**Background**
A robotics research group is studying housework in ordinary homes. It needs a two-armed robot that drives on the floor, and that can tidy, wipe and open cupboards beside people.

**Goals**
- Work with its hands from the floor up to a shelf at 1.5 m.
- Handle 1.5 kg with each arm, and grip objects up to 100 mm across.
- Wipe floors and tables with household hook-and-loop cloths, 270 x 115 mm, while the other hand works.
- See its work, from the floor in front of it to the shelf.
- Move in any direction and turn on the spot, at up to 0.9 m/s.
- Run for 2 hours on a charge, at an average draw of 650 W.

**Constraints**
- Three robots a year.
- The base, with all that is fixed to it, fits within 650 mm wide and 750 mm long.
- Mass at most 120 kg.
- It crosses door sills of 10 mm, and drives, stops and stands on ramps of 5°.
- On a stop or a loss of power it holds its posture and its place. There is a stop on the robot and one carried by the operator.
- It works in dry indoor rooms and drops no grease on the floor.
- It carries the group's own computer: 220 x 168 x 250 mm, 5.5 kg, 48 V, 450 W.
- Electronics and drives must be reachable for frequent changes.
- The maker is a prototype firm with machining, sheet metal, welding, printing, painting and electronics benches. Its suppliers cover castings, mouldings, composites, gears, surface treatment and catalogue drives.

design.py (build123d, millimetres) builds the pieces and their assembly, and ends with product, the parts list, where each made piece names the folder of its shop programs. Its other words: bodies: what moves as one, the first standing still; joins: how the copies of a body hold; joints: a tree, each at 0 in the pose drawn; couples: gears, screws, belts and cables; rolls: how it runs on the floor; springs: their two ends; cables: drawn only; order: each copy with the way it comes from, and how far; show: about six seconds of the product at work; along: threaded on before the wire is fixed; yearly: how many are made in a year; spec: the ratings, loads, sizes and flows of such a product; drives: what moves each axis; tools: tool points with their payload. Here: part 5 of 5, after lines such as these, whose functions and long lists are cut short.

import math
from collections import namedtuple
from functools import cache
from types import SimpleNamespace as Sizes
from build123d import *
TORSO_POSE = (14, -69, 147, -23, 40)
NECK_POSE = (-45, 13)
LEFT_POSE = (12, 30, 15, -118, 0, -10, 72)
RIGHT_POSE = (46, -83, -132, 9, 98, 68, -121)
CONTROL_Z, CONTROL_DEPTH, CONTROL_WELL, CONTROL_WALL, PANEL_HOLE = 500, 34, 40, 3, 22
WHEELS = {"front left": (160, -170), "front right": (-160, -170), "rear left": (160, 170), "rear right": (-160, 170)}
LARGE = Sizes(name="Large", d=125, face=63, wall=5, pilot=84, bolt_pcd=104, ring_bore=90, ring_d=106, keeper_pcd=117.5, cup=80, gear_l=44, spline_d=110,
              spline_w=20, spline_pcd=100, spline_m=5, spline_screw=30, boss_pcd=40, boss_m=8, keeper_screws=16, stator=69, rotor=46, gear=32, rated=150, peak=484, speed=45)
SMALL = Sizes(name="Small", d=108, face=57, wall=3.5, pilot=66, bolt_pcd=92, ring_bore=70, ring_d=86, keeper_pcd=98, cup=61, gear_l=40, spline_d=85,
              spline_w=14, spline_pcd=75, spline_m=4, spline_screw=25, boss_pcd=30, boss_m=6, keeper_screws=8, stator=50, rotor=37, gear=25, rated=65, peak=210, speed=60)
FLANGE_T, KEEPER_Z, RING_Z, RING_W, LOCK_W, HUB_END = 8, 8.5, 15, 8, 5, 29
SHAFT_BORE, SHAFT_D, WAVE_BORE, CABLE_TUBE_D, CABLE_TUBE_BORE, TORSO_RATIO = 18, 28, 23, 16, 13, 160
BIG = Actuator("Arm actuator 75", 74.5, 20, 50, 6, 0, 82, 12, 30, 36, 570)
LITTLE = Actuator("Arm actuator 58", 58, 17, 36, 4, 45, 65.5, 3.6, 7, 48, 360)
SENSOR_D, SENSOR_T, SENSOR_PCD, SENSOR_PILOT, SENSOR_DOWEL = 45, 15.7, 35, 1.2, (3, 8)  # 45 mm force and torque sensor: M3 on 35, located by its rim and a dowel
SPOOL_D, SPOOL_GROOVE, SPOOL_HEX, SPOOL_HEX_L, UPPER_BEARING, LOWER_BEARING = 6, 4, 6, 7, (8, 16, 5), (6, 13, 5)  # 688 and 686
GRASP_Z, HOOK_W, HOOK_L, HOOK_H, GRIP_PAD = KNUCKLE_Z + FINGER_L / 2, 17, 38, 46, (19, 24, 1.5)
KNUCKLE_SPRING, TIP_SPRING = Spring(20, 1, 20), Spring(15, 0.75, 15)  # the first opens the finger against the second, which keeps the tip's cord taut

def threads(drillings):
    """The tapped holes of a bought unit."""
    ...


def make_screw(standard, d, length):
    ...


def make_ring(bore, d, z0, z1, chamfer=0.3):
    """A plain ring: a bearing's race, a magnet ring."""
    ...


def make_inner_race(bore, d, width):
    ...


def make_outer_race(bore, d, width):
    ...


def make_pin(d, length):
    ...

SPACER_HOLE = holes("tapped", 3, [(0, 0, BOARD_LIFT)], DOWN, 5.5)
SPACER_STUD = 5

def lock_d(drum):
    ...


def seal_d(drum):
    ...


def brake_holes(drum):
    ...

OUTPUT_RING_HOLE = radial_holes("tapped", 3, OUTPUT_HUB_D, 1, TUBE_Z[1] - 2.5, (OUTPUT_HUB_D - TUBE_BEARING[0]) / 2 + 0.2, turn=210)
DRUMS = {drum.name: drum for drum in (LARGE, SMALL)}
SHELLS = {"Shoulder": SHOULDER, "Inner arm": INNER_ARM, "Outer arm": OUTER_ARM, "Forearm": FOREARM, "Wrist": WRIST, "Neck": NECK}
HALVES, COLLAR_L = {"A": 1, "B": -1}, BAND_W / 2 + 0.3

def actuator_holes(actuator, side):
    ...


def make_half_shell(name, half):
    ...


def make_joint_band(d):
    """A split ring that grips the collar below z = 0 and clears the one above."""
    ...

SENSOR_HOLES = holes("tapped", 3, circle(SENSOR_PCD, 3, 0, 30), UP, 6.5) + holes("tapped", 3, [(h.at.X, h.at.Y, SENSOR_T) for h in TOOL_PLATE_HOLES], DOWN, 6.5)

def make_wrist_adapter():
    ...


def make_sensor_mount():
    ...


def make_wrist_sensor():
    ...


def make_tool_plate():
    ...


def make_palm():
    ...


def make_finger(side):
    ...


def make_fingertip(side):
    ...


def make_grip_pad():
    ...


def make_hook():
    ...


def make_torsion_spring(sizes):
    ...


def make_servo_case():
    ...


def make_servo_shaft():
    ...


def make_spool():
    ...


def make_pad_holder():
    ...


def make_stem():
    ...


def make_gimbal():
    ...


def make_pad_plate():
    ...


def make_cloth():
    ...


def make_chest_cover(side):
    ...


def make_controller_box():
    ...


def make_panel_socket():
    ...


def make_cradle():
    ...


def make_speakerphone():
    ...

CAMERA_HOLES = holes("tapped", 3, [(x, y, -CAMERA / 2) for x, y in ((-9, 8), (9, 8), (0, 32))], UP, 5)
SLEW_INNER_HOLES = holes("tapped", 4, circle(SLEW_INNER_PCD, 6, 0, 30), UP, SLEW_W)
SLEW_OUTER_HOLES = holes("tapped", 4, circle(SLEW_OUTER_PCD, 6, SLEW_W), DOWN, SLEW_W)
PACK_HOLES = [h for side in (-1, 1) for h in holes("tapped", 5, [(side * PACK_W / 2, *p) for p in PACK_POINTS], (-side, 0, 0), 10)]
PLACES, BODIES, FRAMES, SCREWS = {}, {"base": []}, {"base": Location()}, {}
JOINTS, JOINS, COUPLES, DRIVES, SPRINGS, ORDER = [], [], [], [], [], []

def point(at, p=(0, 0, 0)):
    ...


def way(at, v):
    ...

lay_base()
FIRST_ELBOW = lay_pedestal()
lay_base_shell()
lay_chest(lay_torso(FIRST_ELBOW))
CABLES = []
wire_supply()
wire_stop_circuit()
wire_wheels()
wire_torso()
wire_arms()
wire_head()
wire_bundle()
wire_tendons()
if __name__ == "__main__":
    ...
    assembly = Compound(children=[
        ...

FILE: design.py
        *[at * make_half_shell("Outer arm", "A") for at in PLACES["Outer arm shell A"]],  # Outer arm shell A
        *[at * make_half_shell("Outer arm", "B") for at in PLACES["Outer arm shell B"]],  # Outer arm shell B
        *[at * make_half_shell("Forearm", "A") for at in PLACES["Forearm shell A"]],  # Forearm shell A
        *[at * make_half_shell("Forearm", "B") for at in PLACES["Forearm shell B"]],  # Forearm shell B
        *[at * make_half_shell("Wrist", "A") for at in PLACES["Wrist shell A"]],  # Wrist shell A
        *[at * make_half_shell("Wrist", "B") for at in PLACES["Wrist shell B"]],  # Wrist shell B

        *[at * make_joint_band(LITTLE.d) for at in PLACES["Small joint ring"]],  # Small joint ring
        *[at * make_wrist_adapter() for at in PLACES["Wrist adapter"]],  # Wrist adapter
        *[at * make_sensor_mount() for at in PLACES["Sensor mount"]],  # Sensor mount
        *[at * make_pin(*SENSOR_DOWEL) for at in PLACES["Dowel 3x8"]],  # Dowel 3x8
        *[at * make_wrist_sensor() for at in PLACES["Wrist sensor"]],  # Wrist sensor
        *[at * make_tool_plate() for at in PLACES["Tool plate"]],  # Tool plate
        *[at * make_servo_case() for at in PLACES["Gripper servo"]],  # Gripper servo
        *[at * make_servo_shaft() for at in PLACES["Gripper servo shaft"]],  # Gripper servo shaft
        *[at * make_spool() for at in PLACES["Tendon spool"]],  # Tendon spool
        *[at * make_inner_race(*UPPER_BEARING) for at in PLACES["Upper spool bearing inner ring"]],  # Upper spool bearing inner ring
        *[at * make_outer_race(*UPPER_BEARING) for at in PLACES["Upper spool bearing outer ring"]],  # Upper spool bearing outer ring
        *[at * make_inner_race(*LOWER_BEARING) for at in PLACES["Lower spool bearing inner ring"]],  # Lower spool bearing inner ring
        *[at * make_outer_race(*LOWER_BEARING) for at in PLACES["Lower spool bearing outer ring"]],  # Lower spool bearing outer ring
        *[at * make_palm() for at in PLACES["Palm"]],  # Palm
        *[at * make_fingertip(1) for at in PLACES["Left fingertip"]],  # Left fingertip
        *[at * make_hook() for at in PLACES["Finger hook"]],  # Finger hook
        *[at * make_grip_pad() for at in PLACES["Grip pad"]],  # Grip pad
        *[at * make_torsion_spring(TIP_SPRING) for at in PLACES["Tip spring"]],  # Tip spring
        *[at * make_finger(1) for at in PLACES["Left finger"]],  # Left finger
        *[at * make_pin(4, 20) for at in PLACES["Knurled pin 4x20"]],  # Knurled pin 4x20
        *[at * make_torsion_spring(KNUCKLE_SPRING) for at in PLACES["Knuckle spring"]],  # Knuckle spring
        *[at * make_pin(4, 30) for at in PLACES["Knurled pin 4x30"]],  # Knurled pin 4x30
        *[at * make_fingertip(-1) for at in PLACES["Right fingertip"]],  # Right fingertip
        *[at * make_finger(-1) for at in PLACES["Right finger"]],  # Right finger
        *[at * make_pad_plate() for at in PLACES["Pad plate"]],  # Pad plate
        *[at * make_cloth() for at in PLACES["Wiping cloth"]],  # Wiping cloth
        *[at * make_gimbal() for at in PLACES["Pad gimbal"]],  # Pad gimbal
        *[at * make_stem() for at in PLACES["Pad stem"]],  # Pad stem
        *[at * make_pad_holder() for at in PLACES["Pad holder"]],  # Pad holder
        *[at * make_cradle() for at in PLACES["Speaker cradle"]],  # Speaker cradle
        *[at * make_speakerphone() for at in PLACES["Speakerphone"]],  # Speakerphone
        *[at * make_chest_cover(1) for at in PLACES["Rear chest cover"]],  # Rear chest cover
        *[at * make_chest_cover(-1) for at in PLACES["Front chest cover"]],  # Front chest cover
        *[at * make_controller_box() for at in PLACES["Controller box"]],  # Controller box
        *[at * make_panel_socket() for at in PLACES["Service socket"]],  # Service socket
        *[at * make_ring(6, 9, -2.5, 0) for at in PLACES["Socket nut"]],  # Socket nut
        *[at * make_screw("ISO7380", 4, 10) for at in PLACES["Button screw M4x10"]],  # Button screw M4x10
        *[at * make_screw("ISO7380", 4, 30) for at in PLACES["Button screw M4x30"]],  # Button screw M4x30
        *[at * make_screw("ISO7380", 4, 8) for at in PLACES["Button screw M4x8"]],  # Button screw M4x8
        *[at * make_screw("ISO7380", 5, 10) for at in PLACES["Button screw M5x10"]],  # Button screw M5x10
        *[at * make_screw("ISO7380", 5, 12) for at in PLACES["Button screw M5x12"]],  # Button screw M5x12
        *[at * make_screw("ISO4762", 3, 10) for at in PLACES["Cap screw M3x10"]],  # Cap screw M3x10
        *[at * make_screw("ISO4762", 3, 12) for at in PLACES["Cap screw M3x12"]],  # Cap screw M3x12
        *[at * make_screw("ISO4762", 3, 14) for at in PLACES["Cap screw M3x14"]],  # Cap screw M3x14
        *[at * make_screw("ISO4762", 3, 16) for at in PLACES["Cap screw M3x16"]],  # Cap screw M3x16
        *[at * make_screw("ISO4762", 3, 25) for at in PLACES["Cap screw M3x25"]],  # Cap screw M3x25
        *[at * make_screw("ISO4762", 3, 30) for at in PLACES["Cap screw M3x30"]],  # Cap screw M3x30
        *[at * make_screw("ISO4762", 3, 6) for at in PLACES["Cap screw M3x6"]],  # Cap screw M3x6
        *[at * make_screw("ISO4762", 3, 8) for at in PLACES["Cap screw M3x8"]],  # Cap screw M3x8
        *[at * make_screw("ISO4762", 4, 10) for at in PLACES["Cap screw M4x10"]],  # Cap screw M4x10
        *[at * make_screw("ISO4762", 4, 12) for at in PLACES["Cap screw M4x12"]],  # Cap screw M4x12
        *[at * make_screw("ISO4762", 4, 16) for at in PLACES["Cap screw M4x16"]],  # Cap screw M4x16
        *[at * make_screw("ISO4762", 4, 20) for at in PLACES["Cap screw M4x20"]],  # Cap screw M4x20
        *[at * make_screw("ISO4762", 4, 25) for at in PLACES["Cap screw M4x25"]],  # Cap screw M4x25
        *[at * make_screw("ISO4762", 4, 35) for at in PLACES["Cap screw M4x35"]],  # Cap screw M4x35
        *[at * make_screw("ISO4762", 4, 40) for at in PLACES["Cap screw M4x40"]],  # Cap screw M4x40
        *[at * make_screw("ISO4762", 5, 10) for at in PLACES["Cap screw M5x10"]],  # Cap screw M5x10
        *[at * make_screw("ISO4762", 5, 12) for at in PLACES["Cap screw M5x12"]],  # Cap screw M5x12
        *[at * make_screw("ISO4762", 5, 14) for at in PLACES["Cap screw M5x14"]],  # Cap screw M5x14
        *[at * make_screw("ISO4762", 5, 16) for at in PLACES["Cap screw M5x16"]],  # Cap screw M5x16
        *[at * make_screw("ISO4762", 5, 20) for at in PLACES["Cap screw M5x20"]],  # Cap screw M5x20
        *[at * make_screw("ISO4762", 5, 30) for at in PLACES["Cap screw M5x30"]],  # Cap screw M5x30
        *[at * make_screw("ISO4762", 6, 16) for at in PLACES["Cap screw M6x16"]],  # Cap screw M6x16
        *[at * make_screw("ISO4762", 6, 20) for at in PLACES["Cap screw M6x20"]],  # Cap screw M6x20
        *[at * make_screw("ISO4762", 8, 16) for at in PLACES["Cap screw M8x16"]],  # Cap screw M8x16
        *[at * make_screw("ISO10642", 3, 10) for at in PLACES["Countersunk screw M3x10"]],  # Countersunk screw M3x10
        *[at * make_screw("ISO10642", 3, 8) for at in PLACES["Countersunk screw M3x8"]],  # Countersunk screw M3x8
        *[at * make_screw("ISO10642", 4, 10) for at in PLACES["Countersunk screw M4x10"]],  # Countersunk screw M4x10
        *[at * make_screw("ISO10642", 6, 25) for at in PLACES["Countersunk screw M6x25"]],  # Countersunk screw M6x25
    ])


def made(name, material, finish):
    return {name: {"folder": name.lower().replace(" ", "_"), "material": material, "finish": finish}}


def bought(name, sold_as, finish, grams, tapped=(), material=None, more=()):
    entry = {"bought": sold_as, "finish": finish, "grams": grams, **({"material": material} if material else {})}
    return {name: {**entry, "threads": threads(tapped) + list(more)} if threads(tapped) or more else entry}


def thread(male, d, pitch, z0, z1):
    return {"male": male, "d": d, "pitch": pitch, "from": [0, 0, z0], "to": [0, 0, z1]}


AL, AL7, NYLON = "aluminium 6061-T6", "aluminium 7075-T6", "PA12"
BLACK, WHITE, ANODISED = "black paint", "white paint", "black anodised"
PIECES = {name: {"bought": standard, "finish": "blackened steel"} for name, standard in SCREWS.items()}
for names, material, finish in (
        (("Chassis plate", "Pedestal plate", "Post", "Wheel hub", "Wheel carrier", "Fork bridge", "Axle spacer", "Shoulder mount", "Neck mount", "Camera plate"), AL, "aluminium"),
        (("Battery hanger", "Bulkhead"), "mild steel S235", "zinc steel"),
        (("Axle", "Steering gear", "Steering pinion"), "alloy steel 42CrMo4", "blackened steel"),
        (("Rotor shaft", "Tendon spool"), "alloy steel 42CrMo4", "steel"),
        (("Cable tube",), "stainless steel 304", "stainless steel"),
        (("Chest plate", "Tool plate", "Sensor mount"), AL, ANODISED),
        (("Lower elbow", "Knee elbow", "Upper elbow"), AL7, BLACK),
        (("Lower yaw adapter", "Upper yaw adapter", "Lower sleeve", "Upper sleeve", "Encoder hub"), AL7, ANODISED),
        ([f"{size} {part}" for size in DRUMS for part in ("output flange", "bearing keeper", "lock ring", "gear housing", "motor housing", "motor cover")], AL7, ANODISED),
        (("Front panel", "Rear panel", "Deck"), "acrylic", "black plastic"),
        (("Front left shell", "Front right shell", "Rear left shell", "Rear right shell", "Lower cap", "Knee cap", "Upper cap", "Front chest cover", "Rear chest cover", "Speaker cradle",
          "Head tray", "Head lid"), NYLON, WHITE),
        ([f"{name} shell {half}" for name in SHELLS for half in HALVES] + ["Large collar", "Small collar"], AL, BLACK),
        (("Wrist adapter", "Torso well", "Controller box"), NYLON, BLACK),
        (("Head bracket", "Finger hook", "Pad holder"), NYLON, "black plastic"),
        (("Grip pad",), "rubber NBR", "black rubber"),
        (("Palm", "Left finger", "Right finger", "Left fingertip", "Right fingertip"), NYLON, "white plastic"),
        (("Pad stem", "Pad gimbal", "Pad plate"), NYLON, "#4fae6a plastic"),
        (("Large joint ring", "Small joint ring"), NYLON, "#b9bbc0 plastic"),
        (("Power board",), "FR4", "green plastic")):
    for name in names:
        PIECES |= made(name, material, finish)
for drum, weights in ((LARGE, (160, 520, 210, 80, 90, 270, 110, 330, 60)), (SMALL, (75, 230, 115, 62, 70, 105, 45, 190, 35))):
    size, gear, bearing = drum.name, f"strain wave gear set size {drum.gear}, {TORSO_RATIO}:1", f"crossed roller bearing {drum.ring_bore} x {drum.ring_d} x {RING_W}"
    motor, brake = f"frameless brushless motor {drum.stator} mm, 48 V, {drum.rated / TORSO_RATIO / 0.75:.2f} N m", f"spring-applied brake {drum.pilot - 1} mm, 24 V, {drum.peak / TORSO_RATIO:.1f} N m"
    parts = (("flexspline", gear, "steel"), ("circular spline", gear, "steel"), ("wave generator", gear, "steel"), ("roller bearing inner ring", bearing, "steel"),
             ("roller bearing outer ring", bearing, "steel"), ("motor stator", motor, "copper"), ("motor rotor", motor, "steel"), ("brake", brake, "blackened steel"), ("brake disc", brake, "steel"))
    for (part, sold_as, finish), grams in zip(parts, weights):
        PIECES |= bought(f"{size} {part}", sold_as, finish, grams, brake_holes(drum) if part == "brake" else ())
    PIECES |= bought(f"{size} lip seal", f"shaft seal {seal_d(drum)} x {seal_d(drum) + 8} x 4", "black rubber", 4, material="rubber NBR")
    PIECES[f"{size} output flange"]["threads"] = [thread(True, lock_d(drum), 1, RING_Z + RING_W - 0.2, HUB_END)]
    PIECES[f"{size} lock ring"]["threads"] = [thread(False, lock_d(drum), 1, 0, LOCK_W)]
for a in (BIG, LITTLE):
    sold_as = f"strain wave servo actuator {a.d} mm, 24 V, {a.rated} N m, with driver, encoders, torque sensor and slip ring"
    PIECES |= bought(a.name + " case", sold_as, "aluminium", round(0.7 * a.grams), actuator_holes(a, -1)) | bought(a.name + " output", sold_as, "aluminium", round(0.3 * a.grams), actuator_holes(a, 1))
WHEEL_MOTOR = "brushless servo motor 48 V 200 W with encoder, spring-applied brake 0.16 N m and right-angle planetary gearbox 25:1"
STEER_MOTOR = "brushless servo motor 48 V 70 W with encoder and planetary gearbox 26:1"
SLEW_RING, SLIP_RING = "crossed roller bearing 35 x 95 x 15 with tapped rings", "slip ring, 3 x 15 A and 10 signal ways, with absolute encoder head"
GRIP_SERVO, STOP_BUTTON = "geared bus servo 24 V, 1.3 N m rated, 3.3 N m peak, RS-485, with spring-applied brake and 6 mm hexagon socket", "emergency stop button 22 mm, 40 mm head, two opening contacts"
for entry in (
        ("Tyre", "polyurethane tyre ring 200 x 44, bore 148, for bonding", "#4a4a4c rubber", 690, (), "TPU"),
        ("Wheel gearmotor", WHEEL_MOTOR, "aluminium", 1140), ("Wheel gearmotor sleeve", WHEEL_MOTOR, "steel", 110),
        ("Steering gearmotor", STEER_MOTOR, "blackened steel", 560), ("Steering gearmotor shaft", STEER_MOTOR, "steel", 50),
        ("Steering bearing inner ring", SLEW_RING, "steel", 240, SLEW_INNER_HOLES), ("Steering bearing outer ring", SLEW_RING, "steel", 380, SLEW_OUTER_HOLES),
        ("Slip ring", SLIP_RING, "black plastic", 60), ("Slip ring rotor", SLIP_RING, "black plastic", 30),
        ("Steering encoder ring", "magnetic encoder ring 36 x 50", "dark grey plastic", 14),
        ("Motor encoder ring", "magnetic encoder ring 28 x 36", "dark grey plastic", 3),
        ("Output encoder ring", "absolute magnetic encoder ring 36 on a hub, bore 15", "dark grey plastic", 9, OUTPUT_RING_HOLE),
        ("Joint servo drive", "ring servo drive 48 V 20 A, EtherCAT, with brake output and two encoder heads", "green plastic", 45),
        ("Wheel servo drive", "servo drive 48 V 15 A, EtherCAT, with safe torque off and brake output", "dark grey plastic", 70),
        ("Battery pack", "lithium-ion pack 48 V 15 Ah, 30 A, with protection board, thermistor and fuse", "#27406e plastic", 4700, PACK_HOLES),
        ("Computer", "computer with 18-core processor and graphics card, 48 V input, 450 W", "dark grey paint", 5500),
        ("Fan", "fan 120 x 25, 12 V 3 W", "black plastic", 150),
        ("Converter 24 V", "DC converter 48 V to 24 V 15 A", "aluminium", 260), ("Converter 12 V", "DC converter 48 V to 12 V 10 A", "aluminium", 220),
        ("Contactor", "DC contactor 48 V 100 A with mirror contact, coil 12 V with suppressor", "black plastic", 190),
        ("Safety controller", "safety controller 12 V, two channels, with monitored reset, contactor feedback and delayed outputs", "yellow plastic", 160),
        ("Stop receiver", "wireless emergency stop receiver, two channels, 12 V, in a set with the operator's transmitter", "yellow plastic", 90), ("Brake chopper", "brake chopper 57 V 10 A with resistor 100 W", "aluminium", 240),
        ("Network switch", "Ethernet switch, 5 ports, 12 V", "dark grey paint", 45), ("USB hub", "USB 3 hub, 4 ports, 12 V", "dark grey paint", 45),
        ("Supply terminal", "distribution block 24 V 15 A, three keyed outlets", "dark grey plastic", 20), ("Arm controller", "arm controller 24 V, Ethernet to RS-485", "dark grey paint", 160),
        ("Reset button", "push button 22 mm, one contact", "blue plastic", 25, (), None, [thread(True, PANEL_HOLE - 0.2, 1.5, 0, -12)]),
        ("Stop button", STOP_BUTTON, "red plastic", 40, (), None, [thread(True, PANEL_HOLE - 0.2, 1.5, 0, -12)]),
        ("Main switch", "rotary battery isolator 22 mm, 48 V 63 A", "red plastic", 60, (), None, [thread(True, PANEL_HOLE - 0.2, 1.5, 0, -12)]),
        ("Charge socket", "touch-proof charge socket 22 mm, 54.6 V 10 A", "black plastic", 25, (), None, [thread(True, PANEL_HOLE - 0.2, 1.5, 0, -12)]),
        ("Panel nut M22", "lock nut M22 x 1.5", "black plastic", 3, (), None, [thread(False, PANEL_HOLE - 0.2, 1.5, 0, -4)]),
        ("Service socket", "panel socket M6", "chrome", 4, (), None, [thread(True, 6, 0.75, 0, -7)]),
        ("Socket nut", "ring nut M6 x 0.75", "chrome", 0.6, (), None, [thread(False, 6, 0.75, 0, -2.5)]),
        ("Bundle clip", "P-clip for a 14 mm cable, M4", "stainless steel", 5, (), "stainless steel 304"), ("Cable tie", "cable tie 4 x 100", "black plastic", 0.5, (), "PA6"),
        ("Cable grommet", "rubber grommet for a 20 mm hole, bore 17", "black rubber", 1.2, (), "rubber EPDM"), ("Lead bush", "nylon sleeve 4 x 3.2 x 10", "white plastic", 0.1, (), "PA6"),
        ("Speakerphone", "USB speakerphone 120 mm, 5 V", "black plastic", 195),
        ("Camera", "USB 3 colour camera, 5 megapixels, C mount", "dark grey paint", 80, CAMERA_HOLES, None, [{"male": False, "d": 25.4, "pitch": 0.8, "from": [0, 0, 0], "to": [0, 4, 0]}]),
        ("Fisheye lens", "fisheye lens, 146 x 123 degrees, C mount", "black paint", 70, (), None, [thread(True, 25.4, 0.8, 0, -4)]),
        ("Inertial unit", "inertial measurement unit, USB", "black plastic", 18),
        ("Wrist sensor", "six-axis force and torque sensor 45 mm, RS-485", "stainless steel", 92, SENSOR_HOLES),
        ("Gripper servo", GRIP_SERVO, "black plastic", 100), ("Gripper servo shaft", GRIP_SERVO, "steel", 6),
        ("Knuckle spring", "torsion spring 1 x 20 of music wire; as fitted it has 6.5 turns and is wound 275 degrees", "steel", 2.5, (), "spring steel"),
        ("Tip spring", "torsion spring 0.75 x 15 of music wire; as fitted it has 8.5 turns and is wound 340 degrees", "steel", 1.4, (), "spring steel"),
        ("Knurled pin 4x20", "knurled pin 4 x 20", "stainless steel", 2, (), "stainless steel 303"), ("Knurled pin 4x30", "knurled pin 4 x 30", "stainless steel", 3, (), "stainless steel 303"),
        ("Wiping cloth", "wiping cloth 270 x 115 with hook-and-loop back", "#dcdcc0 fabric", 25, (), "fabric"),
        ("Spacer M3x8", "hexagon spacer M3 x 8, male and female", "brass", 1.2, SPACER_HOLE, None, [thread(True, 3, 0.5, 0, -SPACER_STUD)]),
        ("Key 6x6x28", "parallel key DIN 6885 A 6 x 6 x 28", "steel", 7.5), ("Key 5x5x25", "parallel key DIN 6885 A 5 x 5 x 25", "steel", 4.7), ("Key 4x4x16", "parallel key DIN 6885 A 4 x 4 x 16", "steel", 1.9)):
    PIECES |= bought(*entry)
for name in ("Large joint ring", "Small joint ring", "Knuckle spring", "Tip spring"):
    PIECES[name]["flexible"] = True
PIECES |= {name: {"bought": standard} for name, standard in (
    ("Axle bearing inner ring", "BEARING 6003"), ("Axle bearing outer ring", "BEARING 6003"), ("Rotor bearing inner ring", "BEARING 6805"), ("Rotor bearing outer ring", "BEARING 6805"),
    ("Dowel 4x12", "ISO2338 4x12"), ("Dowel 3x8", "ISO2338 3x8"), ("Insert M3", "INSERT M3x5"), ("Insert M4", "INSERT M4x6"),
    ("Magnet", "MAGNET 8x3"), ("Washer M4", "ISO7089 M4"), ("Set screw M4x5", "ISO4026 M4x5"), ("Set screw M3x5", "ISO4026 M3x5"),
    ("Tube bearing inner ring", "BEARING 6802"), ("Tube bearing outer ring", "BEARING 6802"),
    *((f"{name} spool bearing {part} ring", f"BEARING {number}") for name, number in (("Upper", 688), ("Lower", 686)) for part in ("inner", "outer")))}


def posed(torso, neck, left, right, **more):
    names = [f"torso {k}" for k in range(1, 6)] + ["neck pan", "neck tilt"] + [f"{side} arm {k}" for side in ("left", "right") for k in range(1, 8)]
    return {name: to - now for name, to, now in zip(names, (*torso, *neck, *left, *right), (*TORSO_POSE, *NECK_POSE, *LEFT_POSE, *RIGHT_POSE))} | more


def steered(angle):
    return {f"{corner} steering": angle for corner in WHEELS}


product = {
    "name": "Mobile manipulator for housework",
    "yearly": 3,
    "pieces": PIECES,
    "bodies": BODIES,
    "joins": JOINS,
    # The ranges are those of the single joints; the controller also keeps the links apart and the weight over the wheels
    "joints": JOINTS,
    "couples": COUPLES,
    # The arms' 1.5 kg is a load for the nearer half of their reach. Level and stretched, the shoulder needs 17 N m empty and 31 loaded, the elbow 14 and
    #   the wrist 5, which is over their ratings: the controller limits reach and time by the joints' torque sensors and temperatures.
    # The gripper pinches with 23 N at its servo's rating, which holds 1.5 kg at a friction of 0.32; its current is limited to 35 N.
    "drives": DRIVES,
    "springs": SPRINGS,
    # Rails: two 48 V 15 Ah packs feed the power board by keyed 60 A plugs, each through a 30 A fuse; switch and contactors are on 60 A studs.
    #   54.6 V, before the main switch: the charge socket (fuse 15 A).
    #   48 V behind the main switch: computer (15 A); 12 V converter (5 A) for fans, safety controller, stop receiver, USB hub and network switch.
    #   48 V behind two contactors in series, the second bridged by a precharge resistor: torso (30 A), left and right wheel drives (20 A each),
    #   24 V converter (15 A) for arms and neck; brake chopper (15 A), which takes what the drives give back.
    # Stop: button and wireless stop each reach the safety controller on two channels. The drives brake under power for a second; then it takes
    #   the wheel drives' torque off and opens both contactors, whose mirror contacts it reads. The five torso brakes and the four wheel brakes close,
    #   and hold it on a slope of 8 degrees. The gripper's brake closes too. The arm actuators are sold without brakes: their shorted windings let them sink slowly. Only the reset button restarts it.
    # Torso: each motor, brake and both encoders end on the joint's ring drive; two cores and the field bus chain the drives through the shafts.
    # Wheels: one drive for each of the eight motors; a hybrid cable carries phases, encoder and brake, to a wheel motor through the slip ring,
    #   whose head reads the steering angle. The drives of one side are chained from the board and the computer.
    # Bundle: 24 V to the supply terminal, 12 V and one USB 3 lead to the hub, one Ethernet lead to the network switch, all in the chest.
    # Arms and neck: three controllers hang on terminal and switch; flat cables chain the actuators, each with its own driver, encoders and slip ring.
    #   The wrist sensors and the gripper's servo hang on the RS-485 pair and the supply of the last actuator.
    # Head: the two cameras, the inertial unit and the speakerphone each have a port of the hub.
    "cables": CABLES,
    "tools": [{"on": on, "at": point(FRAMES[side + " tool"], (0, 0, GRASP_Z)), "payload_kg": 1.5} for side, on in (("left", "Palm-1"), ("right", "Pad holder-1"))],
    "rolls": {"along": way(Pos(), (0, -1, 0)), "wheels": [[f"{corner} wheel", f"Tyre-{k + 1}"] for k, corner in enumerate(WHEELS)]},
    "order": ORDER,
    "show": [{"move": {"torso 1": 14, "neck pan": 16}, "seconds": 0.5},
             {"move": {"torso 1": -6, "neck pan": -8}, "seconds": 0.6},
             {"move": posed((0, -55, 95, -25, 10), (-10, 15), (-6, 30, 87, -127, -5, 10, 72), (21, -74, -135, 38, 103, 29, -123), grip=-20), "seconds": 2},
             {"move": posed((0, -52, 70, -14, 0), (20, -10), (-52, 71, 114, -92, 4, 45, 90), (18, -71, -130, 43, 113, 12, -90), roll=400, grip=29), "seconds": 1.6},
             {"move": {"grip": -26, **steered(90)}, "seconds": 0.6},
             {"move": posed((0, -57, 74, -14, 14), (35, -10), (-39, 56, 116, -125, 1, 59, 90), (18, -71, -130, 43, 113, 12, -90), **steered(0)), "seconds": 1}],
    "spec": {"grams": 100000, "volts": 48, "watts": 650, "run_hours": 2},
}
